We sell toys under our own brand online, and every one travels to its buyer in a parcel.
We need a remote-controlled walking toy robot that fires five soft darts from its chest.

1. Volume is 100,000 a year. It is a lower-middle-priced toy, so cost weighs heavily, but it must not feel flimsy.
2. Height is between 270 and 330 mm. Standing still with its arms down, it is at most 235 mm wide and 125 mm deep, loaded darts included.
3. Mass is at most 850 g with cells.
4. On hard indoor floors it glides and turns at 0.15 m/s or more. It also walks, with legs and arms visibly swinging.
5. The darts fire singly on command, at least one a second. Each leaves with no more than 0.05 J, and no dart may count as a small part under ISO 8124-1.
6. A child can pose shoulders and elbows by hand, and a forced shoulder gives way unharmed. A push of 25 N sideways on a hand, or 30 N upward under a toe, breaks nothing.
7. It runs at 6 V on IEC R6 (AA) cells, up to 14.5 mm across and 50.5 mm long, and draws about 4 W while walking. The cells are reached only with a tool. A cell put in backwards does no harm.
8. It obeys our existing infrared handset (38 kHz) from in front and from behind.
9. It has lights, speech and one push button on the body.
10. It survives a 1 m drop in its retail box. The buyer fits only cells and darts. A blocked wheel or jammed launcher must not burn out a motor, because that comes back to us as a return.
11. The maker is a toy factory with moulding, spraying, printing and hand assembly lines. It has outside suppliers for metal pressing, turning, heading, die casting, springs, wire, rubber, electronics and standard hardware.

---

**What the brief amounts to**

I take 750 g, or 7.4 N, as the working weight. Four load cases shape the structure:
- 25 N on a hand, 131 mm below the shoulder axis: 25 × 0.131 = 3.3 N m at the shoulder.
- 30 N under a toe, 55 mm ahead of the ankle.
- Both feet pushed the same way by a child.
- A child leaning on the loaded darts. I take 60 N; a rib behind the launcher's case backs it up, and its strength is to be tested.

**Walking without balancing**

1. *Both feet stay on the floor.* To lift a foot, the robot would have to bring its weight over the other one. With feet 68 mm apart and the mass about 150 mm up, that is a lean of atan(8.5/150) = 3° to the other sole's inner edge and atan(34/150) = 13° to its middle, at every step, with driven hips and sensing. Wheels hidden in the feet cost far less and cannot miss a step.

2. *One motor in each foot.* A single motor could glide but needs a clutch to steer. With two, both running gives a glide, opposite directions a turn and alternate pulses a walk.

3. *Hips and ankles are passive, ±8°.* As one foot rolls ahead, its leg swings on a 4 mm spring-steel shaft. The stride is 2 × 95 × sin 8° = 26 mm. A parallel link in each leg keeps the sole level.

4. *A rocker joins the legs.* A lever rises from each thigh into the torso, and a rocker between the two sends one leg back as the other goes forward. A fork on each lever swings the arm about 15°, with no extra motor.

5. *The levers can give.* When both feet are pushed one way, the rocker blocks the levers. Each lever's tail is a leaf spring, which bends until the thigh reaches its stop. I estimate 0.5 N m.

**Five darts from one chest**

6. *A turning drum.* A row of five barrels needs five triggers or a travelling one. One barrel with a magazine must feed soft finned heads, which jam. Five barrels on a 19 mm circle need one fixed cam. They stand 2 × 9.5 × sin 36° = 11.2 mm apart, and the heads are 9.8 mm over their fins.

7. *Spring and catch.* Each 0.25 N/mm spring works from 17.5 to 5.3 mm of compression: ½ × 0.25 × (17.5² − 5.3²) = 35 mJ. A sprung catch holds the dart's neck, and the cam presses it in 1.8 mm.

8. *Dart length.* The small-parts cylinder has a diagonal of 65.3 mm, so the dart is 66 mm long.

9. *Cells on the back.* Two cells in each calf would lower the centre of mass, but they need two doors and supply leads through both moving hips. Four side by side behind the launcher need one bay, 58.6 × 56 mm, and one door with a captive screw.

**What each axis needs and gets**

- *Wheels:* rolling drag of 5% of the weight is 0.37 N. The motor gives 0.7 mN m × 59.4 × 62% = 26 mN m, or 2.1 N at each foot's 12 mm wheel radius. At 9,000 rpm the axle turns at 152 rpm, which is 0.19 m/s.
- *Drum:* a worm, a 36-tooth wheel and a 10:84 pair give 302:1. Running torque is 0.7 × 302 × 27% = 57 mN m. Firing takes about 90 mN m for a moment, against about 250 at stall. One step of 72° takes 0.4 s. The worm holds the drum.
- *Shoulder:* a raised arm of about 50 g needs some 0.03 N m. A rubber ring squeezed 0.3 mm slips at an estimated 0.2 N m, or 0.2 / 0.131 = 1.5 N at the hand. Against a stop it could not slip, and 25 N on the hand would put the whole 3.3 N m on the plastic. So the shoulder turns all the way round, without stops. Leads would wind up in it, so the shoulder lenses are unlit.
- *Elbow:* a smaller ring holds an estimated 0.05 N m.
- *Bearings:* slow shafts run in greased moulded bores, and the feet's crown and compound gears run on 2 mm steel pins.

**Shells that part through their own pivots**

10. Shoulder, hip and ankle axes lie in one plane, y = 0, where torso, head and shoulder pods part. Shafts and stubs are laid in and closed over, with no separate bearing caps.

11. *Materials and processes at this volume:*
- ABS, injection moulded, for shells and cases. Walls are 1.5 mm (1.2 in gearboxes), shells have 1.2° of draft, and notches where the mould halves shut on each other have 3°.
- Polycarbonate for the translucent pieces.
- Acetal for gears, levers, links, catches and plungers, which slide or flex.
- TPE for tyres, and moulded over polypropylene shafts for the dart heads.
- Axles headed from wire with their collar, then knurled. Hip rods are cut from spring-steel wire.
- Contacts stamped from phosphor bronze; springs coiled.
- Silver trim is sprayed ABS.

12. *The shoulder root.* The arm's hollow stub, 15 mm across, runs in the torso wall and in an inner web 12 mm further in. It flares into the pod's wall, which has a pad behind it.

**Bought parts, supply and leads**

- Three 130-size motors, one worm, rubber rings, steel pins, five LEDs, speaker, switches and two infrared receivers, one facing each way.
- Sixty tapping screws, all 2.6 × 8, so one driver bit serves them all.
- One board in the belly. Each motor's bridge has a 0.15 ohm shunt, and above 0.42 A for 0.5 s the controller cuts that motor off.
- Cell contacts lie behind ribs that a plus pip reaches past and a flat end does not. A MOSFET also guards against reversed cells.
- Leads plug in at the board. They run through the neck and the legs with slack at the joints. Only the chest ring's lead comes from the torso front, on a service loop.

**Order of assembly**

1. Press pinions, worm and axle gears; build the foot gearboxes with their links; press on the wheels.
2. Close sole and foot shell round each gearbox.
3. Set each hip lever on its inner thigh half. Close thigh and shin round link and ankle pin; add the knee guards.
4. Press both hip rods into their block; add rocker and legs.
5. Build arms, head, drum, launcher gearbox and the torso front with its chest plate.
6. Screw the back pack to the torso back. Lay in speaker, switch, launcher, drum and hips.
7. Drop each arm's crank into its fork and swing it home. Add head and board, and plug in.
8. Plug in the ring's lead and close the front with six screws from behind.
9. Fit the door. The buyer puts in cells and darts.

For service, those six screws open the torso with drives and board still lying in its back half.

**Check against the brief**

| Need | Verdict |
|---|---|
| Volume and price | Processes suit 100,000 a year; not costed: moulds and pieces must be priced before release. Sturdy feel to be judged on samples |
| Size | Met: about 300 high (270 to 330), 211 wide (at most 235), 113 deep (at most 125) |
| Mass | To be weighed: budget 655 g, but the pieces add up to an estimated 750 g, of 850 g allowed; the budget must be corrected |
| Speed | 0.19 m/s calculated; to be tested |
| Walking | Legs ±8°, arms about ±15°; gait to be tested |
| Firing | 0.4 s a step, 0.035 J; to be tested |
| Small parts | Met by length, with only 0.7 mm to spare; the head's hold on its shaft is to be tested |
| Posing by hand, forced shoulder | To be tested: the shoulder has no stops and gives at an estimated 1.5 N on the hand; the ring's slip is to be tested all the way round |
| 25 N on a hand | To be tested; the pod wall is estimated to yield at 30 N |
| 30 N under a toe | To be tested; see below |
| Cells | Met for size (3 × 14.6 + 14.5 = 58.3 mm in 58.6, and 50.5 mm in 56 with contacts and springs), voltage (4 × 1.5 = 6 V), tool access (screwed door) and reversal (a flat end stops about 0.6 mm short of the contact) |
| About 4 W | To be tested: (0.6 + 0.06 + 0.015) A × 6 V = 4.05 W on full cells |
| Handset | Receivers front and rear; range to be tested |
| Lights, speech, button | Met: five LEDs, voice chip and speaker, one belly button |
| 1 m drop | To be tested |
| Buyer fits cells and darts only | Met: the factory's steps leave nothing else |
| Blocked motor | Cut off after 0.5 s; to be tested |

Trade-offs I accept:
- The toe load puts about 155 N on the 3 mm link rod, 17.4 mm outside the pelvis: 155 × 17.4 / 2.65 = 1,020 MPa. Spring steel wire of this size, with a tensile strength of about 1,600 MPa, stands that; mild steel would bend.
- Traction above about 7.4 × 27/150 = 1.3 N lifts the toes. A heel skid 0.7 mm off the floor catches the robot, and the controller ramps each start over 0.3 s. With the rolling drag that takes 0.75 × 0.19 / 0.3 + 0.37 = 0.85 N. The 1.3 N puts the mass over the hips, but the cells sit 42 mm behind them. Its true place must be worked out; if it is over 10 mm back, the ramp must be longer.
- The soles stand only 1.8 mm off the floor, so carpet is out.
- The crown gears have little tooth overlap and will be heard.
- Left and right pods, forearms, fists and thighs need separate moulds.

design.py (build123d, millimetres) builds the pieces and their assembly, and ends with product, the parts list, where each made piece names the folder of its shop programs. Its other words: bodies: what moves as one, the first standing still; joins: how the copies of a body hold; joints: a tree, each at 0 in the pose drawn; stops: copies that meet at the end of a range; loops: pins that close a linkage; couples: gears, screws, belts and cables; followers: pushed along until they touch; rolls: how it runs on the floor; springs: their two ends; cables: drawn only; order: each copy with the way it comes from, and how far; show: about six seconds of the product at work; along: threaded on before the wire is fixed; yearly: how many are made in a year; spec: the ratings, loads, sizes and flows of such a product; drives: what moves each axis; tools: tool points with their payload. Part 1 of 4:

FILE: design.py
"""Remote-controlled walking toy robot with a five-dart chest launcher."""

import math
from bisect import bisect
from functools import cache
from itertools import accumulate

from build123d import *


# ---------------------------------------------------------------- mouldings in general
WALL = 1.5
DRAFT = 1.2  # degrees, on the shells
SHUT_OFF = 3  # degrees, on the edges of notches, where the mould's cavity and core shut on each other
GATE_FLAT, GATE_PEG, GATE_PEG_HOLE = 0.55, 2.2, 3  # a gate's mark lies on a flat this deep, or on the end of a peg that stands free in a hole
CORNER, TIGHT = WALL / 2, WALL / 3  # radii of inside corners: the usual one, and where there is no room for it
PLAY = 0.25  # on the diameter of a moulded pivot
X, Y, Z = Vector(1, 0, 0), Vector(0, 1, 0), Vector(0, 0, 1)
FRONT, BACK = -1, 1  # halves that part at y = 0
INNER, OUTER = -1, 1  # halves that part across x; on the left limbs OUTER is +x

# ---------------------------------------------------------------- axes
HIP_Z, ANKLE_Z, LEG_X = 133, 38, 34
SHOULDER_Z, ELBOW_Z, ARM_X = 219, 182, 70.5
DRUM_Z = 218
HIP_SWING, ELBOW_BEND = 8, 80
RAISED = {1: 0, -1: 10}
BENT = {1: 66, -1: 70}

# ---------------------------------------------------------------- outer forms
# Rows of a loft: place along it, from and to across it, depth of its minus and its plus half, fullness (2 is an ellipse).
# Corners of a faceted body: x, y, z.
HELMET = [(250.5, -13.5, 13.5, 25, 13, 2.2), (256, -16, 16, 28.3, 17, 2.2), (262, -18.3, 18.3, 29.3, 21, 2.3), (269, -20, 20, 28.5, 23.5, 2.5),
          (277, -21, 21, 27, 24, 2.6), (299, -20.8, 20.8, 26, 23.5, 2.5)]
CHEEK = [(13, -22, 252.5), (19, -22, 252.5), (13, -22, 263.5), (18.6, -22, 263.5), (23.8, -15, 253.5), (23.8, -15, 263), (20.5, -15, 266), (20.5, -15, 251),
         (12, -15, 251), (12, 6, 251), (23.8, 2, 253.5), (23.8, 2, 263), (12, 8, 266)]
SIDE_CHEST = [(26.6, 185.3, 248.3, 41, 31, 2.9), (34, 185.3, 248, 41.3, 31, 2.9), (47.7, 186.5, 246, 40.3, 30, 2.9)]
CHEST_CORE = [(36, -29, 196), (36, -29, 237), (36, -18, 243), (36, -20, 190.5), (36, 24, 200), (36, 24, 234), (36, 12, 243), (36, 12, 190.5),
              (24, -29, 241), (24, -20, 245), (24, 14, 245)]
SPINE = [(26, -29, 155.5), (26, -29, 204), (31.2, -19, 155.5), (31.2, -19, 204), (31.2, 31, 155.5), (31.2, 31, 238)]
SKIRT = [(12, -44.5, 156), (12, -44.5, 161), (19, -43, 171), (28, -38, 177.5), (38, -27, 176.5), (38.5, -27, 157), (29, -41, 156.5), (40.5, -20, 165), (12, -20, 156),
         (38, 14, 176), (38, 14, 157), (40.5, 8, 165), (24, 24, 176), (22, 24, 157)]
PELVIS = [(16.5, -38.3, 163), (16.5, -38.3, 146), (16, -35, 132), (15, -29, 125.5), (16.6, -20, 124.8), (16.6, 28, 163), (16.6, 28, 124.8), (16.6, -20, 163)]
CHEST_PLATE = [(143, -34, 34, 42.2, 0, 4), (158, -34, 34, 42.2, 0, 4), (173, -34, 34, 41, 0, 3.8), (184, -34, 34, 41.2, 0, 3.8), (198, -34, 34, 43, 0, 3.9),
               (218, -34, 34, 43.6, 0, 4), (232, -34, 34, 43, 0, 4), (249.5, -34, 34, 42.5, 0, 4)]
BACK_PACK = [(34.2, 51, 172.2), (34.2, 51, 237.5), (17, 51, 243), (19, 24, 253.5)]
POD = [(52, -15, 23, 16.5, 21.5, 13.5), (54, -17.6, 25.3, 18.3, 24, 15.6), (60, -19.2, 26.4, 19.5, 25.7, 16.5), (72, -19.6, 27, 19.8, 26.8, 16.5), (83, -18.8, 26.5, 18.5, 26, 14.5),
       (92, -16.4, 21, 14.5, 22.6, 12.5), (99, -10.5, 15.8, 10.5, 17.5, 10.5), (105.5, 1, 11.5, 7, 10, 7)]  # x, bottom, top, and the depth at bottom, belt and top
POD_HUMP = [(53, 14, 32.5, 13, 13, 2.4), (68, 14, 35.3, 12.5, 12.5, 2.3), (77, 16, 38.5, 11.3, 11.3, 2.1), (83.5, 19, 38.8, 10, 10, 2)]
UPPER_ARM = [(12.2, -13, 37.5), (12.2, 14.5, 37.5), (12.2, -13, -1), (12.2, -11, -7), (12.2, -6.5, -11.3), (12.2, 0, -12.6), (12.2, 8, -11), (12.2, 14.5, -6)]
FOREARM = [(-9.5, 12, -14), (-12.5, 14, -21), (-9.5, 19, -22), (-11.8, 15, -34), (-8.5, 19, -43), (-6.5, 14.5, -62.5), (-3.5, 17.5, -62.5),
           (17, 14, -14), (18, 19, -20), (18.5, 19, -46), (17.5, 17.5, -62.5),
           (22.5, 10, -17), (24.5, 11, -46), (24, 10, -62.3)]
ELBOW_GUARD = [(14, 11.5, -26), (14, 11.5, -5), (14, 5, 1), (19.5, 9, -4), (19, 4, 0), (23.5, 9, -24)]
FIST = [(-12, 14.5, -63.9), (-12.5, 15, -81), (12.5, 14, -63.9), (13.5, 14.5, -80), (9, 14, -89), (-6, 14, -89)]
THIGH = [(100, -16, 14, 13, 13, 4.5), (104.5, -20, 17, 14.6, 14.7, 4.5), (111, -22.5, 19, 15.4, 17, 4.5), (122, -24, 21, 15.6, 17.6, 4.5), (153.5, -24, 23, 15.6, 17.4, 4.5)]
HIP_BOSS = [(-5.5, -26.5, 128), (-5.5, -26.5, 137.5), (-2, -29.5, 130), (-2, -29.5, 135.5), (20, -28, 129), (20, -28, 136.5), (21.5, -22, 124.5), (21.5, -22, 140),
            (21.5, 9, 124.5), (21.5, 9, 140), (-5.5, -16, 125), (-5.5, -16, 140)]
KNEE = [(13.6, -17, 77), (13.6, 15, 77), (13.6, -17, 108), (13.6, 15, 108)]
CALF = [(44, -14, 14, 17.5, 17.5, 3), (54, -19, 19.5, 22.8, 22.8, 3.2), (68, -21, 22, 24, 24, 3.3), (81, -21, 20.8, 22.6, 22.6, 3.8), (92, -20.6, 18.4, 18.5, 18.5, 5)]
SPAT = [(10.5, -19.8, 69), (16, -21, 60), (18.3, -29.5, 45), (18.8, -31.5, 29), (18.8, 17, 29), (17.5, 15, 60)]
KNEE_GUARD = [(11.3, -30.5, 84), (9.7, -30, 53.5), (12, -14, 84), (10.6, -14, 53.5)]
KNEE_CAP = [(13, -30.3, 80.5), (13, -32.2, 83.5), (13, -33, 87), (13, -32.8, 90.8), (13, -31.2, 94.3), (13, -28, 96.5), (13.6, -12, 96.5), (13.6, -12, 78)]
KNEE_TONGUE = [(6.2, -28, 120.5), (6.8, -16, 120.5), (10.5, -28.5, 102), (12.5, -27.5, 90), (12.8, -14, 90), (11.3, -14, 103)]
FOOT = [(19.5, -54.5, 16.5), (23.5, -49, 16.5), (24.4, -24, 16.5), (24.4, 14, 16.5), (19, 46, 16.5)]
INSTEP = [(17, -52.5, 18), (16.5, -47, 28.6), (21.5, -35, 35.3), (22.8, -12, 34.3), (22.8, 14, 33), (17.5, 38, 29.5), (18, 45, 19), (21.5, -46, 18)]


# ---------------------------------------------------------------- ways to shape a moulding
def fused(*shapes):
    """One solid from several."""
    return shapes[0].fuse(*shapes[1:]) if len(shapes) > 1 else shapes[0]


def both_x(corners):
    return [(s * x, y, z) for x, y, z in corners for s in (1, -1)]


def both_y(corners):
    return [(x, s * y, z) for x, y, z in corners for s in (1, -1)]


def flipped(corners, side):
    return [(side * x, y, z) for x, y, z in corners]


def faceted(corners, r, way, inset=0, parting=0):
    """The half toward `way` of a faceted body with edges of radius r, drafted from its parting plane; with inset, the room inside it."""
    heights = [Vector(c).dot(way) - parting for c in corners]
    plan = [Vector(c) - way * Vector(c).dot(way) for c in corners]
    low, high = (Vector(*map(pick, zip(*plan))) for pick in (min, max))
    middle, spans = (low + high) / 2, tuple((high - low) / 2)
    apex = max(sorted(spans)[1] - r, 1) / math.tan(math.radians(DRAFT))
    centres = []  # of the corner balls
    for h, flat in zip(heights, plan):
        inward = Vector(*(c * (1 - r / s) if s else 0 for c, s in zip(flat - middle, spans)))
        up = abs(h) * (1 - r / (max(heights) if h > 0 else -min(heights))) if h else 0
        centres += [inward * ((apex + r / 10) / (apex - up)) - way * (r / 10)] + [inward + way * up] * (h > 0)
    core = ConvexPolyhedron([c + middle + way * parting for c in centres], mode=Mode.PRIVATE).solid()
    return core.offset_3d([], r - inset, tolerance=1e-7)


def section(s, u0, u1, high, n, tilt, lean, along, across, way):
    """Half an outline of a loft, from a little behind the parting plane."""
    half, steps = (u1 - u0) / 2, 16
    lean = min(lean * high, 0.6 * half)
    turns = [(math.cos(k * math.pi / 400), math.sin(k * math.pi / 400) ** (2 / n) * (0 < k < 400)) for k in range(401)]
    fine = [(u0 + half + (half - lean * rise) * math.copysign(abs(turn) ** (2 / n), turn), (high + 1) * rise - 1) for turn, rise in turns]
    run = [0, *accumulate(map(math.dist, fine, fine[1:]))]
    spots = [(bisect(run, d := run[-1] * k / steps) - 1, d) for k in range(1, steps)]
    flat = [fine[0], *([p + (q - p) * (d - run[i]) / (run[i + 1] - run[i]) for p, q in zip(fine[i], fine[i + 1])] for i, d in spots), fine[-1]]
    points = [along * (s + tilt * h) + across * u + way * h for u, h in flat]
    ends = [((way + along * tilt) * (high + 1) * up - across * lean).normalized() * (run[-1] / steps) for up in (1, -1)]
    return Wire([Edge.make_spline(points, ends, parameters=list(range(steps + 1)), scale=False), Edge.make_line(points[-1], points[0])])


def closed(row, depth, how):
    """Rows that close the end of a loft over depth: a "dome", a "barrel" about its width, an "arch" about its depth, or "flat" with a rounded edge."""
    s, u0, u1, high, n = row
    u, rows = (u0 + u1) / 2, []
    for f in (0.12, 0.2, 0.3, 0.4, 0.5, 0.6, 0.7, 0.8, 0.87, 0.93, 0.97, 0.99, 1):
        wide, deep = {"dome": (f, f), "barrel": (1, f), "arch": (f, 1 - (1 - f) ** 3 * 0.6), "flat": (1, 1)}[how]
        edge = abs(depth) * (1 - f) * (how == "flat")
        rows.append((s + depth * (1 - math.sqrt(1 - f * f)), u + (u0 - u) * wide + edge, u + (u1 - u) * wide - edge, high * deep - edge, n))
    return rows


def even(rows, count=26):
    """Rows at even steps, on curves that pass through the given ones and never overshoot them."""
    steps = [math.hypot(b[0] - a[0], max(abs(q - p) for p, q in zip(a[1:4], b[1:4]))) for a, b in zip(rows, rows[1:])]
    rates = [[(q - p) / h for p, q in zip(a, b)] for a, b, h in zip(rows, rows[1:], steps)]
    slopes = [rates[0], *([2 * p * q / (p + q) if p * q > 0 else 0 for p, q in zip(a, b)] for a, b in zip(rates, rates[1:])), rates[-1]]
    out = []
    for i in range(count):
        s, k = i * sum(steps) / (count - 1), 0
        while k < len(steps) - 1 and s > steps[k]:
            s, k = s - steps[k], k + 1
        t, h = s / steps[k], steps[k]
        out.append([(1 + 2 * t) * (1 - t) ** 2 * a + t * (1 - t) ** 2 * h * p + t * t * (3 - 2 * t) * b + t * t * (t - 1) * h * q
                    for a, b, p, q in zip(rows[k], rows[k + 1], slopes[k], slopes[k + 1])])
    return out


def lofted(rows, along, across, way, inset=0, start=None, end=None):
    """The half toward `way` of a smooth body through rows; with inset, the room inside it. start and end: (depth, how it closes)."""
    rows = [(s, u0 + inset, u1 - inset, (plus if sum(way) > 0 else minus) - inset, n) for s, u0, u1, minus, plus, n in rows]
    for step, how in ((1, start), (-1, end)):
        first, *rest = rows[::step]
        first = (first[0] + step * inset, *first[1:])
        rows = ((closed(first, step * max(how[0] - inset, 1), how[1]) if how else [first]) + rest)[::step]
    rows, slope = even(rows), math.tan(math.radians(DRAFT))
    first, last, wires = rows[0][0], rows[-1][0], []
    for row in rows:
        wires.append(section(*row, slope * (1 - 2 * (row[0] - first) / (last - first)), slope, along, across, way))
    return Solid.make_loft(wires)


def blended(corners, reaches):
    """A closed line through corners, each rounded over its reach."""
    ends = [[p + (q - p).normalized() * r for q in (corners[k - 1], corners[(k + 1) % len(corners)])] for k, (p, r) in enumerate(zip(corners, reaches))]
    edges = []
    for k, (p, r) in enumerate(zip(corners, reaches)):
        edges += [Edge.make_bezier(ends[k][0], p, ends[k][1])] if r else []
        edges += [Edge.make_line(ends[k][1], ends[(k + 1) % len(corners)][0])]
    return Wire(edges)


def rod(start, end, d, d_end=None):
    """A cylinder, or a cone, between two points."""
    start, end = Vector(start), Vector(end)
    at, length = Plane(start, z_dir=end - start), (end - start).length
    return Solid.make_cylinder(d / 2, length, at) if d_end in (None, d) else Solid.make_cone(d / 2, d_end / 2, length, at)


def block(x0, x1, y0, y1, z0, z1):
    (x0, x1), (y0, y1), (z0, z1) = sorted((x0, x1)), sorted((y0, y1)), sorted((z0, z1))
    return Solid.make_box(x1 - x0, y1 - y0, z1 - z0, Plane((x0, y0, z0)))


def spot(way, u, v, h):
    """The point u, v of a sketch square to `way` (y, z across x; x, z across y; x, y across z), h along `way`."""
    return (Vector(0, u, v) if way.X else Vector(u, 0, v) if way.Y else Vector(u, v, 0)) + way * h


def rect(u0, u1, v0, v1):
    return [(u0, v0), (u1, v0), (u1, v1), (u0, v1)]


def whole(half):
    """An outline from its half at u >= 0."""
    return half + [(-u, v) for u, v in half[::-1] if u]


def sided(outline, side):
    return [(side * u, v) for u, v in outline]


def grown(outline, by):
    """An outline moved outward."""
    turn = math.copysign(1, sum(a[0] * b[1] - a[1] * b[0] for a, b in zip(outline, outline[1:] + outline[:1])))
    out = []
    for k, p in enumerate(outline):
        normals = [Vector(b[1] - a[1], a[0] - b[0]).normalized() * turn for a, b in ((outline[k - 1], p), (p, outline[(k + 1) % len(outline)]))]
        step = (normals[0] + normals[1]) * (by / (1 + normals[0].dot(normals[1])))
        out.append((p[0] + step.X, p[1] + step.Y))
    return out


def prism(outline, way, h0, h1, draft=0, r=0):
    """An outline with corners of radius r, drawn from h0 to h1 along `way`, and growing by its draft as it goes."""
    def wire(h, by):
        line = Wire.make_polygon([spot(way, u, v, h) for u, v in grown(outline, by)])
        return line.fillet_2d(r + by, line.vertices()) if r else line
    if not draft:
        return Solid.extrude(Face(wire(h0, 0)), way * (h1 - h0))
    return Solid.make_loft([wire(h0, 0), wire(h1, abs(h1 - h0) * math.tan(math.radians(draft)))], ruled=True)


def peg(at, way, h0, h1, d, draft=0):
    """A round of d at h0 that grows by its draft toward h1."""
    return rod(spot(way, *at, h0), spot(way, *at, h1), d, d + 2 * abs(h1 - h0) * math.tan(math.radians(draft)))


def tube(at, way, h0, h1, d, bore, draft=0):
    return peg(at, way, h0, h1, d, draft) - peg(at, way, min(h0, h1) - 1, max(h0, h1) + 1, bore)


def turned(profile, at, way, seam=None):
    """A profile of (radius, height) turned about the line through `at` along `way`."""
    frame = Plane(at, x_dir=seam, z_dir=way)
    return Solid.revolve(Face(Wire.make_polygon([frame.from_local_coords((r, 0, h)) for r, h in profile])), 360, Axis(at, way))


def bar(start, end, d):
    """A round bar with ball ends."""
    frame, r, long = Plane(start, z_dir=Vector(end) - Vector(start)), d / 2, (Vector(end) - Vector(start)).length
    at, k = lambda u, h: frame.from_local_coords((u, 0, h)), r * math.sqrt(0.5)
    rim = [Edge.make_three_point_arc(at(0, -r), at(k, -k), at(r, 0)), Edge.make_line(at(r, 0), at(r, long)),
           Edge.make_three_point_arc(at(r, long), at(k, long + k), at(0, long + r)), Edge.make_line(at(0, long + r), at(0, -r))]
    return Solid.revolve(Face(Wire(rim)), 360, Axis(frame.origin, frame.z_dir))


def stroke(line, wide):
    """The outline of a band along a line of points."""
    sides = []
    for k, p in enumerate(line):
        normals = [Vector(b[1] - a[1], a[0] - b[0]).normalized() for a, b in zip(line[max(k - 1, 0):], line[max(k, 1):k + 2])]
        sides.append((Vector(*p), (normals[0] + normals[-1]) * (wide / 2 / (1 + normals[0].dot(normals[-1])))))
    return [((p + n).X, (p + n).Y) for p, n in sides] + [((p - n).X, (p - n).Y) for p, n in sides[::-1]]


def behind(way, parting=0):
    """All that lies behind a parting plane."""
    return prism(rect(-400, 400, -400, 400), way, parting, parting - 200)


def height(skin, way, at):
    """How far along `way` a skin stands at a point of the sketch."""
    return max(p.dot(way) for p, _ in skin.find_intersection_points(Axis(spot(way, *at, -200), way)))


def on(skin, way, at, lift=0):
    return spot(way, *at, height(skin, way, at) + lift)


def raised(skin, way, high, shapes):
    """Panels that stand `high` above a skin."""
    return [s for shape in shapes for s in (shape & skin.moved(Pos(way * high))).solids()]


def sunk(skin, way, deep, shapes):
    """Cutters for recesses and panel lines `deep` in a skin."""
    return [s for shape in shapes for s in (shape - skin.moved(Pos(way * -deep))).solids()]


def dimples(skin, way, points, d=1.4, deep=0.7):
    return [peg(at, way, (h := height(skin, way, at)) - deep, h + 4, d) for at in points]


def sharp_edges(solid, sign=1):
    """A solid's inside corners, or with -1 its outside ones."""
    sides = {}
    for face in solid.faces():
        for edge in face.edges():
            sides.setdefault(edge, []).append((face, edge))
    return [edge for (a, edge), (b, _) in (pair for pair in sides.values() if len(pair) == 2)
            if sign * b.normal_at(edge @ 0.5).cross(a.normal_at(edge @ 0.5)).dot(edge % 0.5) > 0.5]


def eased(room, way, r=CORNER, parting=0):
    """A room with a radius in the corners between its walls."""
    return room.fillet(r, [edge for edge in sharp_edges(room, -1) if (edge @ 0.5).dot(way) > parting + 0.1])


def rooted(room, way, fittings, r, parting=0):
    """A room less the bosses and ribs that stand in it, with a radius at their roots."""
    rest = max(room.cut(*fittings).solids(), key=lambda solid: len(solid.faces()))
    return rest.fillet(r, [edge for edge in new_edges(room, *fittings, combined=rest) if (edge @ 0.5).dot(way) > parting + 0.1])


def grafted(body, shapes, r=CORNER):
    """A body with shapes that stand on it, each with a radius at its root."""
    for shape in shapes:
        both = (body + shape).solid()
        body = both.fillet(r, new_edges(body, shape, combined=both))
    return body


def footed(shapes, way, floor, r):
    """Bosses and ribs with a radius at their feet, for a flat floor that lies at `floor` along `way`."""
    ground = prism(rect(-400, 400, -400, 400), way, floor, floor + 60)
    return [grafted(ground, [shape], r) - ground for shape in shapes]


def hollowed(outside, room, way, fittings=(), parting=0, roots=()):
    """A half shell: its outside less its room, with the bosses and ribs that stand in the room; roots: (fittings, radius) for those that are blended into its walls."""
    far = behind(way, parting)
    for blended, r in roots:
        room = rooted(room, way, blended, r, parting)
    shell = outside.cut(room.cut(*fittings) if fittings else room, far)
    proud = [s for f in (*fittings, *(f for blended, _ in roots for f in blended)) if min(v.dot(way) for v in map(Vector, f.vertices())) < parting - 0.01 for s in (f & far).solids()]
    return fused(shell, *proud)


# A screwed seam is a list of (u, v, seat); the seat is where boss and well meet, measured from the parting toward the screw's head.
SCREW_D, SCREW_LONG, PILOT, THROUGH, BOSS_D, WELL_BORE, WELL_D, WELL_FLOOR = 2.6, 8, 2.1, 2.9, 5.2, 5.7, 8.2, 1.6


def pilot(at, way, h, deep=19):
    return peg(at, way, h - 0.1, h + deep, PILOT, -0.55)


def bosses(screws, way, parting=0, long=45, deep=19):
    """Bosses of the half that leaves its mould along `way`."""
    return [peg((u, v), way, parting - seat, parting + long, BOSS_D, 0.6) - pilot((u, v), way, parting - seat, deep) for u, v, seat in screws]


def pilots(screws, way, room):
    """Pilot holes that core solid bosses out, to just short of the wall."""
    return [pilot((u, v), way, -seat, min(19, height(room, way, (u, v)) + seat - 0.8)) for u, v, seat in screws]


def wells(screws, way, parting=0, long=45):
    """Sleeves of the screw wells; each has a socket for the tip of its boss."""
    return [peg((u, v), way, parting + seat - 0.8, parting + long, WELL_D, 0.6) - peg((u, v), way, parting + seat, parting + seat - 1, BOSS_D + 0.2, 8) for u, v, seat in screws]


def well_bores(screws, way, parting=0):
    return [turned([(0, -0.5), (THROUGH / 2, -0.5), (THROUGH / 2, WELL_FLOOR), (WELL_BORE / 2, WELL_FLOOR), (WELL_BORE / 2 + 0.6, 58), (0, 58)], spot(way, u, v, parting + seat), way)
            for u, v, seat in screws]


def screw_places(screws, way, parting=0):
    return [Plane(spot(way, u, v, parting + seat + WELL_FLOOR), z_dir=way).location for u, v, seat in screws]


def press_bore(d, mouth, floor):
    """A bore along z with a lead-in; the shaft's end stops on its floor."""
    step = math.copysign(1, floor - mouth)
    return turned([(0, mouth - step), (d / 2 + 0.3, mouth - step), (d / 2 + 0.3, mouth), (d / 2, mouth + 0.4 * step), (d / 2, floor), (0, floor)], (0, 0, 0), Z)


def lamp_socket(at, way, h0, h1):
    """A socket for a 3 mm LED whose flange seats at h0."""
    return tube(at, way, h0, h1, 5.4, 3.1, 0.6)


def tray(outline, way, parting, deep, inset=0):
    """The half of a gearbox; its edges are rounder than its inside corners by one wall."""
    r = BOX_CORNER + BOX_WALL - inset
    return eased(prism(grown(outline, -inset), way, parting + deep - inset, parting - 1, 1, r + 0.2), way, r, parting)


def tray_room(outline, way, parting, deep, ribs):
    """The room inside it, less the ribs with these outlines."""
    floor = parting + deep - BOX_WALL
    room = prism(grown(outline, -BOX_WALL), way, floor, parting - 0.2, 1).cut(*(prism(rib, way, parting - 0.5, floor + 0.5, 0.6) for rib in ribs))
    return Compound([eased(bay, way, BOX_CORNER, parting) for bay in room.solids()])


def teeth(count, shift, way, h0, h1, phase=0, backlash=0.06):
    """An involute gear about the line through the origin along `way`, with a tooth at `phase` degrees."""
    pitch, angle = MODULE * count / 2, math.radians(20)
    base, root, tip = pitch * math.cos(angle), pitch + MODULE * (shift - 1.25), pitch + MODULE * (shift + 1 - 0.2 * (count < 12))
    involute = lambda r: math.tan(a := math.acos(min(base / r, 1))) - a
    half = lambda r: (math.pi * MODULE / 2 + 2 * shift * MODULE * math.tan(angle) - backlash) / (2 * pitch) + involute(pitch) - involute(r)
    at = lambda k, r, s: spot(way, r * math.cos(t := math.radians(phase + 360 * k / count) + s * half(r)), r * math.sin(t), h0)
    low, rim = base if base > root + 0.05 else root, []
    for k in range(count):
        for s in (-1, 1):
            rim.append(Edge.make_three_point_arc(*(at(k, r, s) for r in (low, (low + tip) / 2, tip))))
            rim += [Edge.make_line(at(k, root, s), at(k, low, s))] if low > root else []
        rim += [Edge.make_line(at(k, tip, -1), at(k, tip, 1)), Edge.make_line(at(k, root, 1), at(k + 1, root, -1))]
    return Solid.extrude(Face(Wire(rim)), way * (h1 - h0))


def polar(r, degrees, about=(0, 0)):
    return about[0] + r * math.cos(math.radians(degrees)), about[1] + r * math.sin(math.radians(degrees))


def bearing(start, end):
    """The direction from one point of a sketch to another, in degrees."""
    return math.degrees(math.atan2(end[1] - start[1], end[0] - start[0]))


# ---------------------------------------------------------------- head
EAR = [(15.5, -12, 266.5), (27, -12, 266.5), (15.5, -12, 278.5), (27, -12, 278.5), (15.5, 15, 266.5), (27, 15, 266.5), (15.5, 15, 278.5), (27, 15, 278.5)]
CHEEK_RIDGE = [(-17.9, 262.5), (-16.7, 260.1), (-14.8, 258), (-12, 255.8), (-7, 254), (1, 253.6), (1, 263)]  # blunts the ridge between the rooms of helmet and cheek
EAR_KNOB, EAR_STUD = (21.4, 272.4), (22.2, 282)
FIN = [(16.5, -15, 280), (21.8, -13, 280), (17.5, -9, 292.5), (20, -9, 292.5), (17.5, 5, 293), (20, 5, 293), (16.5, 12, 280), (21.8, 10, 280)]
COLLAR = [(12.5, -12, 245.8), (12.5, 12, 245.8), (12.5, -12, 257), (12.5, 12, 257)]
NECK_HALF, NECK_FLANGE_Z = 8.5, (241.5, 243.3)
VISOR = whole([(15.8, 268.5), (16.2, 277.5), (11.6, 281.4)])
CREST = whole([(0, 274.6), (10.2, 282.3), (11.6, 291), (11.6, 303), (7.5, 303), (7.5, 296), (0, 290.5)])
GEM = whole([(0, 291), (6.8, 296.3), (6.8, 305)])
CREST_PEGS, MOUTH_PEG = [(-6, 285.5), (6, 285.5)], (0, 255.8)
EYES, EYE_SEAT = [(-8.5, 274.5), (8.5, 274.5)], 18
RECEIVER_AT = {FRONT: (19, 271.5), BACK: (19.2, 276)}  # depth and height: one looks under the crest, one through a window to the rear
HEAD_SCREWS = [(0, 262.5, -11), (0, 290, -5)]


@cache
def helmet(side, inset=0):
    return lofted(HELMET, Z, X, Y * side, inset, None, (17, "dome"))


@cache
def head_form(side, inset=0):
    way = Y * side
    ears = [faceted(flipped(corners, s), r, way, inset) for corners, r in ((CHEEK, 2.4), (EAR, 5)) for s in (1, -1)]
    neck = prism(rect(inset - NECK_HALF, NECK_HALF - inset, NECK_FLANGE_Z[0] + 0.5 - 4 * inset, 250), way, NECK_HALF - inset, -1, 1)
    return fused(helmet(side, inset), *ears, faceted(both_x(COLLAR), 2.6, way, inset), neck)


def head_trim(side):
    """What both halves carry: the ridge, fins, studs and the neck's flange."""
    way = Y * side
    ridge = prism(GEM, way, 40, -1, 0.6) & helmet(side, -1.5)
    fins = [faceted(flipped(FIN, s), 1.1, way) for s in (1, -1)]
    studs = [turned([(0, -1), (3, -1), (2.85, long - 2.2), (2.3, long - 0.7), (1.2, long), (0, long)], spot(way, s * EAR_STUD[0], EAR_STUD[1], 0), way)
             for s in (1, -1) for long in [11 if side == BACK else 5]]
    return [ridge, *fins, *studs, prism(rect(-11, 11, NECK_FLANGE_Z[0] + 0.1, NECK_FLANGE_Z[1] - 0.1), way, 11, -1, 0.6)]


def ear_cores(more=0):
    return [peg((s * EAR_KNOB[0], EAR_KNOB[1]), -Y, 17.5 + more, 5, 3 + more, 1) for s in (1, -1)]


def receiver_ribs(side):
    depth, z = RECEIVER_AT[side]
    return [prism(rect(s * 3.1, s * 4.3, z - 3, z + 3), Y * side, depth, 40, 0.6) for s in (1, -1)]


def make_helmet_front():
    skin, way = helmet(FRONT), -Y
    with BuildPart() as half:
        add(head_form(FRONT))
        add(head_trim(FRONT))
        add(raised(skin, way, 0.8, [prism(whole([(5, 260), (8.2, 267.6)]), way, 5, 40),  # nose guard
                                    *(prism(sided([(10.9, 282.8), (16.3, 279.6), (16.3, 286.5), (11.8, 288.3)], s), way, 5, 40) for s in (1, -1))]))  # brows
        add(raised(skin, way, 1.7, [prism(whole([(3.1, 259.4), (2.3, 262.6)]), way, 5, 40)]))  # nose
        add(raised(helmet(FRONT, -1.5), way, 0.7, [prism(whole([(0, 293.2), (3, 296), (3, 297.6)]), way, 8, 40)]))  # stud on the ridge
        add([turned([(0, 6), (3.7, 6), (3.4, 15), (3.1, 15.3), (3, 19.5), (2.3, 20.2), (1.9, 20.2), (1.7, 19.6), (1.2, 20.4), (0, 20.5)], spot(way, s * EAR_KNOB[0], EAR_KNOB[1], 0), way) for s in (1, -1)])
        add([*(prism(stroke([polar(1.3, a, (s * EAR_KNOB[0], EAR_KNOB[1])) for a in (45, 225)], 0.5), way, 20, 21) for s in (1, -1)),  # the knobs' slots
             *sunk(skin, way, 0.6, [prism(sided([(12.2, 289.2), (15, 288), (14.2, 291), (12.2, 293.2)], s), way, 6, 40) for s in (1, -1)]),  # vents
             *sunk(skin, way, 0.4, [prism(sided(stroke([(9.6, 261), (12.2, 267.6)], 0.6), s), way, 15, 40) for s in (1, -1)])], mode=Mode.SUBTRACT)  # lines on the mask
        add(hollowed(half.part, head_form(FRONT, WALL).fuse(*ear_cores()), way, bosses(HEAD_SCREWS, way)), mode=Mode.REPLACE)
        add(prism(VISOR, way, 9, 40, -0.6, 1), mode=Mode.SUBTRACT)
        add([*(prism(rect(s * 15.2, s * 18.8, 255, 261.4), way, 20, 30, 0, 1.7) for s in (1, -1)),  # cheek ports
             *dimples(skin, way, [(s * x, z) for s in (1, -1) for x, z in ((13.4, 283.3), (15.2, 282.4), (14.4, 285))], 1, 0),
             *(prism(CHEEK_RIDGE, X, s * 10.5, s * 14.6) for s in (1, -1)), *(peg(at, way, 15, 40, 2.6) for at in (*CREST_PEGS, MOUTH_PEG))], mode=Mode.SUBTRACT)
    return half.part


def make_helmet_back():
    with BuildPart() as half:
        add(head_form(BACK))
        add(head_trim(BACK))
        add(hollowed(half.part, head_form(BACK, WALL), Y, [*wells(HEAD_SCREWS, Y), *receiver_ribs(BACK)]), mode=Mode.REPLACE)
        add([*well_bores(HEAD_SCREWS, Y), peg((0, RECEIVER_AT[BACK][1]), Y, 21, 26, 5)], mode=Mode.SUBTRACT)
    return half.part


def make_visor():
    way = -Y
    with BuildPart() as visor:
        add(prism(grown(VISOR, -0.3), way, EYE_SEAT, 40, -0.6, 0.8) & helmet(FRONT, 0.2))
        add(prism(rect(-9, 9, 267, 282.8), way, 12, 40) & helmet(FRONT, WALL + 0.1))  # flange behind the window
        holders = [*(lamp_socket(at, way, EYE_SEAT, 40) for at in EYES), *receiver_ribs(FRONT)]
        add(helmet(FRONT, WALL + 1.3).cut(*holders), mode=Mode.SUBTRACT)
    return visor.part


def make_crest():
    way, top = -Y, helmet(FRONT, -1.9)
    with BuildPart() as crest:
        add(prism(grown(CREST, -0.3), way, 40, 4, 0.6) & top)
        add(raised(top, way, 0.9, [prism(whole([(0, 276), (1.6, 277.6), (1.6, 290), (0, 289)]), way, 12, 40)]))  # keel
        add(sunk(top, way, 0.5, [prism(sided([(4, 281.5), (7.6, 284), (7.8, 291), (6.2, 292), (4, 289.5)], s), way, 12, 40) for s in (1, -1)]), mode=Mode.SUBTRACT)
        add(helmet(FRONT, -0.08).cut(*[peg(at, way, 22, 40, 2.5) for at in CREST_PEGS]), mode=Mode.SUBTRACT)
    return crest.part


def pipe_ends(s):
    return [on(helmet(FRONT), -Y, (s * x, z), 1.7) for x, z in ((1, 255), (9.8, 258))]


def make_mouth_trim():
    with BuildPart() as trim:
        add(prism(whole([(2.5, 252.6), (3.1, 259)]), -Y, 32, 20, 0.8, 0.6))
        for s in (1, -1):
            add(pipe := bar(*pipe_ends(s), 3.2))
            add(sunk(pipe, -Y, 0.3, [prism(sided(stroke([(x + 0.3, z - 1), (x - 0.3, z + 1)], 0.5), s), -Y, height(pipe, -Y, (s * x, z)) - 1.3, 40)
                                     for x, z in ((6.2, 256.8), (7.6, 257.25), (9, 257.7))]), mode=Mode.SUBTRACT)  # corrugations
        add(helmet(FRONT, -0.08) - peg(MOUTH_PEG, -Y, 25.5, 40, 2.5), mode=Mode.SUBTRACT)
    return trim.part


# ---------------------------------------------------------------- torso
DECK, REAR, PELVIS_REAR = 29, 31, 28  # outer faces of the hidden core, from y = 0
LINK_AT = (-12, 8)  # the parallel link's pivots, from hip and from ankle
ROD_D, HIP_D, ROD_PAD_X = 3, 4, 14.4  # the pelvis walls are thickened to this face round both rods
LEVER_X, LEVER_THICK = 22.5, 3  # the hip levers' middle plane
JOURNAL_D, SHOULDER_FACE, WEB_X, STUB_FLANGE_R = 15, 50.9, 38, 9.5
DRUM_D, CATCH_NOSE, CATCH_STROKE, CAM_AT = 32, 22.6, 1.8, 0
BUTTON_Z, TACT_HIGH, DISC_AT, DISC_SEAT, TRIM_PEG, TRIM_SEAT = 157.8, 9.5, (26.8, 164), 42.6, (0, 185), 42.2
MESH = [(29.6, 205.5), (32, 203.8), (39.3, 203.8), (41.6, 205.8), (41.6, 229.4), (39.3, 231.4), (32, 231.4), (29.6, 229.8)]
MESH_PEG, MESH_PEG_END = (33.5, 217.6), 38
ALMOND = [(13.8, 157.8), (16, 163.2), (20.5, 167.8), (27, 171.5), (33, 169), (34, 162), (27, 158.1)]
TORSO_SCREWS = [(s * x, z, seat) for s in (1, -1) for x, z, seat in ((WEB_X, SHOULDER_Z + 18, -17), (WEB_X, SHOULDER_Z - 22, -17), (30.5, 168, -19))]
PLATE_SCREWS = [(s * x, z) for s in (1, -1) for x, z in ((14, 183), (22.5, 233.5))]
PACK_SCREWS = [(s * 23.5, z) for s in (1, -1) for z in (192, 221)]
BOARD_Y, BOARD_THICK, BOARD_SCREWS = -15, 1.6, [(9, 162.3), (-9.5, 188)]  # the board stands on the launcher's case, with its sockets toward the open front
BOARD_POSTS, POST_PILOT = [*BOARD_SCREWS, (12.5, 189.3)], 9  # the third is a rest
CASE_Y, CASE_EARS = 19, [(-11.5, 178), (15.5, 224.5)]
SPEAKER_Z, SPEAKER_SEAT, SWITCH_AT = 141.5, 25.2, (-15, 163.5)
RING_WIRE_HOLE, PLUG_HOLE = (0, 169.5), 8  # a two-pin plug passes through
DECK_WINDOW = rect(-9.5, 9.5, 177, 196)  # under the chest plate; saves weight
PACK_WINDOW = rect(-19.2, 19.2, 183.5, 209)  # under the pack, whose lead and plug come through it
DRUM_RIB = rect(-15, 15, DRUM_Z - 3.5, DRUM_Z - 2.3)  # backs the launcher's case behind the drum when darts are pushed in
INDEX_AT = (9.5, 193)  # the leaf switch's base, on the board


@cache
def side_chest(side, s, inset=0):
    return lofted(SIDE_CHEST, X * s, Z, Y * side, inset, None, (6, "flat"))


@cache
def skirt(side, s, inset=0):
    return faceted(flipped(SKIRT, s), 3.5, Y * side, inset)


@cache
def pelvis(side, inset=0):
    return faceted(both_x(PELVIS), 2.6, Y * side, inset)


def torso_form(side, inset=0):
    way, face = Y * side, SHOULDER_FACE - inset
    collars = [turned([(0, 42), (19 - inset, 42), (19 - inset, face - 1.2), (18.2 - inset, face - 0.4), (0, face + 0.2)], (0, 0, SHOULDER_Z), X * s, -way) for s in (1, -1)]
    core = fused(faceted(both_x(CHEST_CORE), 3, way, inset), faceted(both_x(SPINE), 3.6, way, inset), pelvis(side, inset), skirt(side, 1, inset), skirt(side, -1, inset))
    return fused(core, side_chest(side, 1, inset), side_chest(side, -1, inset), *collars)


def torso_skin(side):
    """The outside, with a radius in the creases between its bodies; at the back the side chests run out into the spine, and keep their line."""
    skin = (torso_form(side) - behind(Y * side, -0.2)).solid()
    creases = [edge for edge in sharp_edges(skin) if abs(edge.center().X) < WEB_X]
    return skin.fillet(TIGHT, [edge for edge in creases if side == FRONT or edge.center().Z < SIDE_CHEST[0][1] or abs(edge.center().X) < NECK_HALF])


def torso_room(side):
    """The inside, with a radius behind the side chests' inner edges."""
    room = (torso_form(side, WALL) - behind(Y * side)).solid()
    edges = [edge for edge in sharp_edges(room, -1) if abs(edge.center().X) < WEB_X and edge.center().Y * side > 0.1]
    return room.fillet(CORNER, [edge for edge in edges if side == FRONT or edge.center().Z > SHOULDER_Z + 10])


def torso_notches(side):
    """Openings in the rim: neck, shoulders, hip levers, leg wires and hip rods."""
    way = Y * side
    notches = [prism(rect(-NECK_HALF - 0.15, NECK_HALF + 0.15, 241, 248), way, NECK_HALF + 0.15, -1, SHUT_OFF), rod((-20, 0, HIP_Z), (20, 0, HIP_Z), HIP_D + 0.1)]
    for s in (1, -1):
        notches += [rod((s * 35, 0, SHOULDER_Z), (s * 52, 0, SHOULDER_Z), JOURNAL_D + PLAY),
                    prism(rect(s * (LEVER_X - 1.6), s * (LEVER_X + 1.6), 153, 159), way, 9.55, -1, SHUT_OFF),  # its end shares the load on the hip's stop
                    prism(rect(s * 26.5, s * 30, 153, 159), way, 2.5, -1, SHUT_OFF)]
    if side == FRONT:
        z = HIP_Z + LINK_AT[1]
        notches += [prism(rect(-20, 20, z - ROD_D / 2 + 0.04, z + ROD_D / 2 - 0.04), way, ROD_D / 2 + 0.2 - LINK_AT[0], -1, SHUT_OFF)]  # 0.1 of play at the rod
    return notches


def shoulder_webs(way):
    """The stubs' inner bearings; in the back half they run into the screw wells above and below."""
    (_, top, _), (_, bottom, _) = TORSO_SCREWS[:2]
    gap = 3.5 if way.Y > 0 else 4.9
    return [prism(rect(s * (WEB_X - 0.9), s * (WEB_X + 0.9), bottom + gap, top - gap), way, 0, 45, 0.55) for s in (1, -1)]


def rod_pads(way):
    """They spread the load of the hips' stops."""
    top = HIP_Z + 4.2 + (LINK_AT[1] if way.Y < 0 else 0)
    return [prism(rect(s * ROD_PAD_X, s * 16, HIP_Z - 4.2, top), way, 0, 40, 0.55) for s in (1, -1)]


def wire_guides():
    """Blades that keep the feet's leads outside the hip levers, and a peg that keeps the head's leads off the drum."""
    floor = prism(rect(-40, 40, 150, 157.3), Y, 0, -15, 0.6)  # of the front half
    blades = [prism(rect(s * (LEVER_X + 2.4), s * (LEVER_X + 3.5), 155.8, 162.5), Y, -14, REAR, 0.55) - floor for s in (1, -1)]
    return [*blades, peg((19, 232.8), Y, -12, REAR, 2.6, 0.55)]


def hip_knobs(way):
    return [turned([(0, 40), (3.4, 40), (2.6, 42.6), (1, 43.6), (0, 43.6)], (0, 0, 165), X * s) for s in (1, -1)]


def firing_cam():
    """A flat rib that presses each catch in as it passes; its end is a ramp, for a catch that stands in its way when the torso is closed."""
    face = CATCH_NOSE - CATCH_STROKE
    rib = prism(rect(face, face + 2.4, -10.5, 10.5), -Y, 17.8, DECK, 0.55) - prism([(face - 1, -21.3), (face + 1.9, -17.7), (face - 1, -17.7)], Z, -12, 12)
    return rib.moved(Pos(0, 0, DRUM_Z) * Rot(0, -CAM_AT, 0))


def make_torso_front():
    way, centre = -Y, (0, DRUM_Z)
    room, roots = torso_room(FRONT), [*(peg((x, z), way, -seat, 45, BOSS_D, 0.6) for x, z, seat in TORSO_SCREWS), *shoulder_webs(way)]
    fittings = [*rod_pads(way), *footed([firing_cam()], way, DECK - WALL, CORNER), peg(centre, way, 25.5, DECK, DRUM_D + 3.6),
                *(peg((s * DISC_AT[0], DISC_AT[1]), way, DISC_SEAT - 3.6, 45, 7.6, 1) for s in (1, -1))]
    reliefs = [*hip_knobs(way), *raised(pelvis(FRONT), way, 0.5, [prism(sided([(3, 132.5), (10.4, 132.5), (9.4, 138.5), (4.3, 138.5)], s), way, 20, 50) for s in (1, -1)])]
    lines = [*dimples(pelvis(FRONT), way, [(s * x, z) for s in (1, -1) for x, z in ((6.8, 136.7), (5.5, 134.3), (8, 134.3))], 1.2, 0.2),
             *sunk(pelvis(FRONT), way, 0.4, [prism(rect(-0.35, 0.35, 131.5, 146), way, 20, 50)])]
    for s in (1, -1):
        chest, hip = side_chest(FRONT, s), skirt(FRONT, s)
        reliefs += raised(chest, way, 1.5, [prism(sided(grown(MESH, 2), s), way, 25, 50) - prism(sided(MESH, s), way, 24, 51)])  # frame of the mesh panel
        reliefs += raised(hip, way, 0.9, [prism(sided(ALMOND, s), way, 20, 50, 0, 1.5) - prism(sided(grown(ALMOND, -1.5), s), way, 19, 51, 0, 0.6)])  # rim round the disc
        reliefs += [peg((s * DISC_AT[0], DISC_AT[1]), way, DISC_SEAT, 33, 8.6, 8)]
        reliefs += [bar((s * 48, y, SHOULDER_Z + z), (s * 49.4, y, SHOULDER_Z + z), 1.6) for z in (-6, -3, 0, 3, 6) for y in [-math.sqrt(18.9 ** 2 - z * z)]]  # ribs on the collar
        lines += sunk(chest, way, 0.5, [prism(sided(stroke(line, 0.8), s), way, 20, 50) for line in ([(28, 237.5), (35, 238), (42, 236.5)], [(28, 197.5), (35, 197), (42, 198.5)], [(37, 196.6), (37, 189)])])
        lines += dimples(chest, way, [(s * x, z) for x in (29.4, 40.6) for z in (234.4, 235.8)], 0.9, 0.5)  # rivets
    with BuildPart() as half:
        add(torso_skin(FRONT))
        add(reliefs)
        add(lines, mode=Mode.SUBTRACT)
        add(hollowed(half.part, room, way, fittings, roots=[(roots, CORNER)]), mode=Mode.REPLACE)
        add([*torso_notches(FRONT), *pilots(TORSO_SCREWS, way, room),
             peg(centre, way, 24, 31, DRUM_D + 0.4), peg((0, BUTTON_Z), way, 33, 41, 4.3), peg(RING_WIRE_HOLE, way, 26, 31, PLUG_HOLE), prism(DECK_WINDOW, way, 26, 31, 0, 3),
             *(peg(at, way, 26, 31, THROUGH) for at in PLATE_SCREWS), *(peg((s * MESH_PEG[0], MESH_PEG[1]), way, MESH_PEG_END, 44, GATE_PEG_HOLE) for s in (1, -1)),
             *(peg((s * DISC_AT[0], DISC_AT[1]), way, h, 47, d) for s in (1, -1) for h, d in ((DISC_SEAT - 2.4, 5.1), (DISC_SEAT, 8.6)))], mode=Mode.SUBTRACT)
    return half.part


def make_torso_back():
    way, (sx, sz) = Y, SWITCH_AT
    sleeves = [well.rotate(Axis((x, 0, z), way), 180 * (z > SHOULDER_Z)) for well, (x, z, _) in zip(wells(TORSO_SCREWS, way), TORSO_SCREWS)]  # their seams lie in the webs
    webs = [fused(web, *pair).solid() for web, pair in zip(shoulder_webs(way), (sleeves[:2], sleeves[3:5]))]
    webs = [web.fillet(CORNER, [edge for edge in sharp_edges(web) if edge.length > REAR]) for web in webs]
    roots = [(webs, TIGHT), (sleeves[2::3], WALL / 4), (wire_guides(), CORNER)]
    pocket, *posts = footed([prism(rect(sx - 7.7, sx + 7.7, sz - 4.8, sz + 4.8), way, 24, REAR, 0.6), *(peg(at, way, 22, REAR, BOSS_D, 0.6) for at in PACK_SCREWS),
                             *bosses([(*at, 0) for at in CASE_EARS], way, CASE_Y + 1.6)], way, REAR - WALL, CORNER)
    fittings = [*posts, *rod_pads(way),
                prism(rect(6, 12, 161, 162.2), way, CASE_BACKING, REAR),  # backs the launcher's case when plugs are pushed in
                prism(DRUM_RIB, way, CASE_BACKING, REAR, 0.6),
                tube((0, SPEAKER_Z), way, SPEAKER_SEAT, PELVIS_REAR, 27.6, 24),  # speaker seat
                pocket - prism(rect(sx - 6.4, sx + 6.4, sz - 3.5, sz + 3.5), way, REAR, 23, 0.6)]  # for the switch
    with BuildPart() as half:
        add(torso_skin(BACK))
        add(hip_knobs(way))
        add(hollowed(half.part, torso_room(BACK), way, fittings, roots=roots), mode=Mode.REPLACE)
        add([*torso_notches(BACK), *well_bores(TORSO_SCREWS, way),
             *(peg(at, way, 21, 33, PILOT) for at in PACK_SCREWS), prism(PACK_WINDOW, way, 28, 33, 0, 2),
             prism(rect(sx - 4.5, sx + 4.5, sz - 2, sz + 2), way, 28.5, 33),
             *(prism(rect(-long, long, SPEAKER_Z + z - 1.1, SPEAKER_Z + z + 1.1), way, 25.5, 30, 0, 1) for z, long in ((-8, 7), (-4, 10), (0, 11), (4, 10), (8, 7)))], mode=Mode.SUBTRACT)
    return half.part


@cache
def make_mesh_panel_left():
    way, skin = -Y, side_chest(FRONT, 1)
    with BuildPart() as panel:
        add(raised(skin, way, 1.4, [prism(grown(MESH, -0.15), way, 30, 50)]))
        diamonds = [[(x - 0.75, z), (x, z - 1.5), (x + 0.75, z), (x, z + 1.5)]
                    for row in range(12) for k in range(5 - row % 2) for x, z in [(31.3 + 2.15 * (k + row % 2 / 2), 206.6 + 2 * row)]]
        add([prism(d, way, height(skin, way, (d[1][0], d[0][1])) + 1.15, 50) for d in diamonds], mode=Mode.SUBTRACT)
        add(skin.moved(Pos(way * 0.05)), mode=Mode.SUBTRACT)
        add(peg(MESH_PEG, way, MESH_PEG_END, height(skin, way, MESH_PEG) + 0.6, GATE_PEG, 1))
    return panel.part


def make_hip_disc():
    with BuildPart() as disc:
        add(turned([(0, -2.2), (2.45, -2.2), (2.5, 0), (3.5, 0), (3.45, 1), (3, 1.5), (0, 1.7)], (0, 0, 0), Z))
        add([block(-4, 4, -0.45, 0.45, 1, 2), peg((0, 0), Z, -0.3, -3, 2.6, 1)], mode=Mode.SUBTRACT)
    return disc.part


@cache
def plate_form(inset=0):
    return lofted(CHEST_PLATE, Z, X, -Y, inset, None, (14, "barrel"))


PLATE_OUTLINE = whole([(7.3, 146), (8.9, 155), (11.2, 155), (11.2, 162.8), (16.6, 172), (27, 179.2), (39, 179.2), (39, 184.5), (26.2, 184.5), (26.2, 253)])
RING_SEAT, RING_D = 42, 46


def plate_trim():
    """What is not chest plate: all outside its outline, and the way for the neck."""
    return [prism(rect(-45, 45, 135, 260), -Y, -2, 50) - prism(grown(PLATE_OUTLINE, -0.45), -Y, -3, 51, 0.55), prism(rect(-13.2, 13.2, 244.5, 256), -Y, 12.4, -1, SHUT_OFF)]

def make_chest_plate():
    way, skin, centre = -Y, plate_form(), (0, 0, DRUM_Z)
    with BuildPart() as plate:
        add(skin)
        add(turned([(0, 30), (26.1, 30), (25.8, 43), (24.8, 45), (0, 45)], centre, way))  # bezel
        add(raised(skin, way, 1.4, [prism(whole([(0, 166), (10.4, 162.8), (12, 155), (12, 144)]), way, 30, 50)]))  # shield round the button
        add(raised(skin, way, 2.5, [prism(whole([(17.5, -34), (24.4, -29), (24.8, 1)]), Z, 240, 255)]))  # collar under the chin
        add(prism(whole([(2.6, 175.8), (6.2, 187.5), (4.6, 190.8)]), way, TRIM_SEAT, 39))
        for top, foot, d in (((13.6, 191), (5.8, 171.8), 3.8), ((21, 189), (11.9, 169), 3.4)):  # rams
            ends = [[on(skin, way, (s * x, z), -0.1) for x, z in (top, foot)] for s in (1, -1)]
            add([part for a, b in ends for part in (rod(a, b, d - 1), rod(a, a + (b - a) * 0.62, d), rod(a + (b - a) * 0.62, a + (b - a) * 0.72, d + 0.6))])
        add([turned([(0, h - 2), (d / 2, h - 2), (d / 2 - 0.1, h + 1.8), (d / 2 - 0.9, h + 1.8), (d / 2 - 1.1, h + 2.2), (0, h + 2.3)], (s * x, 0, z), way)  # their eyes
             for s in (1, -1) for x, z, d in ((13.6, 191.3, 6), (5.8, 171.8, 5.6), (11.9, 169, 5.6), (21, 189.3, 5)) for h in [height(skin, way, (s * x, z))]])
        add(raised(skin, way, 1.2, [prism(sided(stroke(line, 2.2), s), way, 20, 50) for s in (1, -1) for line in ([(21.5, 191), (24.3, 198)], [(14.8, 239.5), (18.6, 245.3)], [(18.2, 237.3), (22.2, 243.3)])]))
        add(sunk(skin, way, 0.5, [prism(sided(stroke([(x, z), (x + 7, z + 1.6)], 0.8), s), way, 20, 50) for s in (1, -1) for x, z in ((19.5, 177), (20.8, 179.6), (22, 182))]), mode=Mode.SUBTRACT)
        add(hollowed(plate.part, plate_form(WALL), way, [*bosses([(*at, 0) for at in PLATE_SCREWS], way, DECK, 20), peg((0, DRUM_Z), way, RING_SEAT, 50, 51)], 0.1), mode=Mode.REPLACE)
        add(plate_trim(), mode=Mode.SUBTRACT)
        add([turned([(0, 28), (24.7, 28), (24.5, RING_SEAT), (RING_D / 2 + 0.15, RING_SEAT), (RING_D / 2 + 0.15, 47), (0, 47)], centre, way),
             peg((0, BUTTON_Z), way, 38, 47, 10), peg((0, 173.4), way, 36, 47, 1.8), peg(TRIM_PEG, way, 36, 47, 2.6)], mode=Mode.SUBTRACT)
    return plate.part


RING_LAMPS, RING_LAMP_SEAT, RING_FLANGE_R = [polar(19.2, a) for a in (90, 210, 330)], 39, 24.3


def make_chest_ring():
    with BuildPart() as ring:
        add(turned([(16.3, 41), (17.5, 41), (17.6, 43.8), (21.6, 43.6), (21.7, 40.7), (RING_FLANGE_R, 40.7), (RING_FLANGE_R, RING_SEAT), (RING_D / 2, RING_SEAT), (RING_D / 2 - 0.05, 44.7),
                    (21.5, 45.4), (17.4, 45.6), (16.35, 44.9)], (0, 0, 0), -Y))
        add([peg(at, -Y, RING_LAMP_SEAT, 44.2, 5.4, 0.6) for at in RING_LAMPS])  # lamp sockets
        add([*(peg(at, -Y, 43.7, RING_LAMP_SEAT - 1, 3.05, 0.6) for at in RING_LAMPS), block(-7, 7, -43, -40, -25, GATE_FLAT - RING_FLANGE_R)], mode=Mode.SUBTRACT)
    return ring.part


def make_belly_trim():
    outline = whole([(2.2, -8.8), (5.7, 2.5), (4.2, 5.3)])
    with BuildPart() as trim:
        add(prism(outline, -Y, 0, 2.2, -6))
        add(prism(grown(outline, -1.7), -Y, 1.2, 3, 15), mode=Mode.SUBTRACT)
        add(peg((0, 0), -Y, -2.6, 0, 2.5))
    return trim.part


def make_belly_button():
    with BuildPart() as button:
        with BuildSketch(Plane.XZ):
            with BuildLine():
                Polyline((4.75, 44), (4.85, 40.2), (6, 40.2), (6, 39), (3.5, 39), (3.4, 42.6), (2.05, 42.8), (1.88, TACT_HIGH - BOARD_Y), (0.96, TACT_HIGH - BOARD_Y), (0.79, 42.6), (0, 42.6), (0, 45.3))
                RadiusArc((0, 45.3), (4.75, 44), 9.5)
            make_face()
        revolve(axis=Axis.Z)
    return button.part


# ---------------------------------------------------------------- back pack with the bay for four IEC R6 (AA) cells
PACK_REAR, BAY_FLOOR, BAY_HALF, BAY_Z = 51, 35, 29.3, (177.5, 233.5)
CELL_PITCH, CELL_Y, CELL_LONG = 14.6, 42.3, 50.3
BAY_MIDDLE, DOOR_SCREW, DOOR_HOOKS = sum(BAY_Z) / 2, (0, BAY_Z[1] + 4.4), (-CELL_PITCH, CELL_PITCH)
CELL_X, HOOK_HALF = [(k - 1.5) * CELL_PITCH for k in range(4)], 2.4
DOOR_THICK, DOOR_THREAD, DOOR_SCREW_LONG, INSERT_Y = 1.7, 3.5, 10, 47.5  # the screw's thread is short, and stays behind the door's when it is out of the insert
CONTACT_THICK, CONTACT_HIGH, PAD_HALF, TAG_WIDE, TAG_LONG, TAG_BEND = 0.3, 11.5, 4.5, 3, 4, 0.9
EMBOSS_D, EMBOSS_HIGH = 2.8, 0.35  # on each pad: it meets the shortest plus pip of IEC 60086-2 (1 high), or centres the spring
BRIDGE_HALF = CELL_PITCH / 2 + PAD_HALF
FOOT_HALF, CONTACT_RELIEF = 2.5, 0.6  # a contact stands on a foot beside its tag, and clears the radius in the bay's corner
CONTACT_SLOTS = [(-CELL_PITCH, 1, BRIDGE_HALF), (CELL_PITCH, 1, BRIDGE_HALF), (0, -1, BRIDGE_HALF), (CELL_X[0], -1, PAD_HALF), (CELL_X[3], -1, PAD_HALF)]  # x, top or bottom of the bay, half width


def pack_form(inset=0):
    return faceted(both_x(BACK_PACK), 2.4, Y, inset)


def bay(more=0):
    box = prism(rect(-BAY_HALF - more, BAY_HALF + more, BAY_Z[0] - more, BAY_Z[1] + more), Y, BAY_FLOOR - more, 56, 0.6 * (1 if more < 1 else 0.9))
    return box.fillet(CORNER + more / 2, [edge for edge in box.edges() if edge.center().Y < PACK_REAR])


def pack_notches():
    """Room for the side chests, the head and the waist."""
    chest = [(-1, 184.5), (12, 185.2), (21, 189), (27.5, 196), (31, 205), (31.9, 217), (31, 229), (27.5, 238), (22, 244), (18, 246.5), (17, 273.5), (-1, 273.5)]
    skirts = [(-1, 179.7), (18, 178.7), (24, 168), (24, 155), (-1, 155)]
    return [prism(chest, X, -60, 60), prism(skirts, X, -60, 60), prism(rect(-31.6, 31.6, 155, 175), Y, REAR + 0.3, -1, SHUT_OFF)]


def waist_room():
    return prism(rect(-31.6, 31.6, 174, 187), Y, REAR + 0.3, -1, 1.2)


def hook_gaps():
    return [block(x - HOOK_HALF - 0.3, x + HOOK_HALF + 0.3, 47.6, 53, BAY_Z[0] - 1.9, BAY_Z[0] + 1) for x in DOOR_HOOKS]


def contact_z(end):
    return BAY_Z[end > 0] - end * 0.2


def contact_guides(x, end, half):
    """Two grooved ribs for a contact's edges; they also keep the flat end of a reversed cell off it."""
    z, top = contact_z(end), BAY_FLOOR + CONTACT_HIGH
    ribs = [prism(rect(x + s * (half - 1.2), x + s * (half + 1.2), z + end, z - end * 1.05), Y, top, BAY_FLOOR - 0.5, 0.55) for s in (1, -1)]
    return ribs, [prism(rect(x - half - 0.1, x + half + 0.1, z + end * 0.2, z - end * 0.2), Y, BAY_FLOOR + CONTACT_RELIEF - 0.05, top + 0.5, 0.55),
                  block(x - FOOT_HALF - 0.7, x + FOOT_HALF + 0.7, BAY_FLOOR, BAY_FLOOR + 1, z + end * 0.2, z - end * 0.7)]


def make_back_pack():
    fittings = [peg(DOOR_SCREW, Y, 40.5, PACK_REAR, 7.6, 0.6),
                *(prism(rect(s * 30.2, s * 37, 180.3, 183.7), Y, 0.1, PACK_REAR, 0.55) for s in (1, -1))]  # stiffen the belt
    guides = [contact_guides(*slot) for slot in CONTACT_SLOTS]
    with BuildPart() as pack:
        add(hollowed(pack_form(), pack_form(WALL), Y, fittings, 0.1, [([bay(WALL)], CORNER)]))
        add([*pack_notches(), waist_room(), bay(), *hook_gaps()], mode=Mode.SUBTRACT)
        add([peg(at, Y, REAR, BAY_FLOOR - WALL / 2, WELL_D, 0.6) for at in PACK_SCREWS])  # the screws' wells stand on the torso's back
        add(footed([prism(rect(k * CELL_PITCH - 0.55, k * CELL_PITCH + 0.55, BAY_MIDDLE - 19.5, BAY_MIDDLE + 19.5), Y, BAY_FLOOR + 3.2, BAY_FLOOR - 0.5, 1) for k in (-1, 0, 1)],
                   -Y, -BAY_FLOOR, BOX_CORNER))  # ribs between the cells
        add([rib for ribs, _ in guides for rib in ribs])
        add([*well_bores([(*at, 0) for at in PACK_SCREWS], Y, REAR), *(groove for _, grooves in guides for groove in grooves),
             turned([(0, 41.7), (1.7, 41.7), (1.7, INSERT_Y - 4), (1.98, INSERT_Y - 4), (1.98, INSERT_Y), (2.2, INSERT_Y + 0.3), (2.25, 53), (0, 53)], spot(Y, *DOOR_SCREW, 0), Y),
             *(block(x - TAG_WIDE / 2 - 0.15, x + TAG_WIDE / 2 + 0.15, 32, BAY_FLOOR + 0.5, contact_z(end) + end * 0.18, contact_z(end) - end * 0.82) for x, end, _ in CONTACT_SLOTS)], mode=Mode.SUBTRACT)
    return pack.part
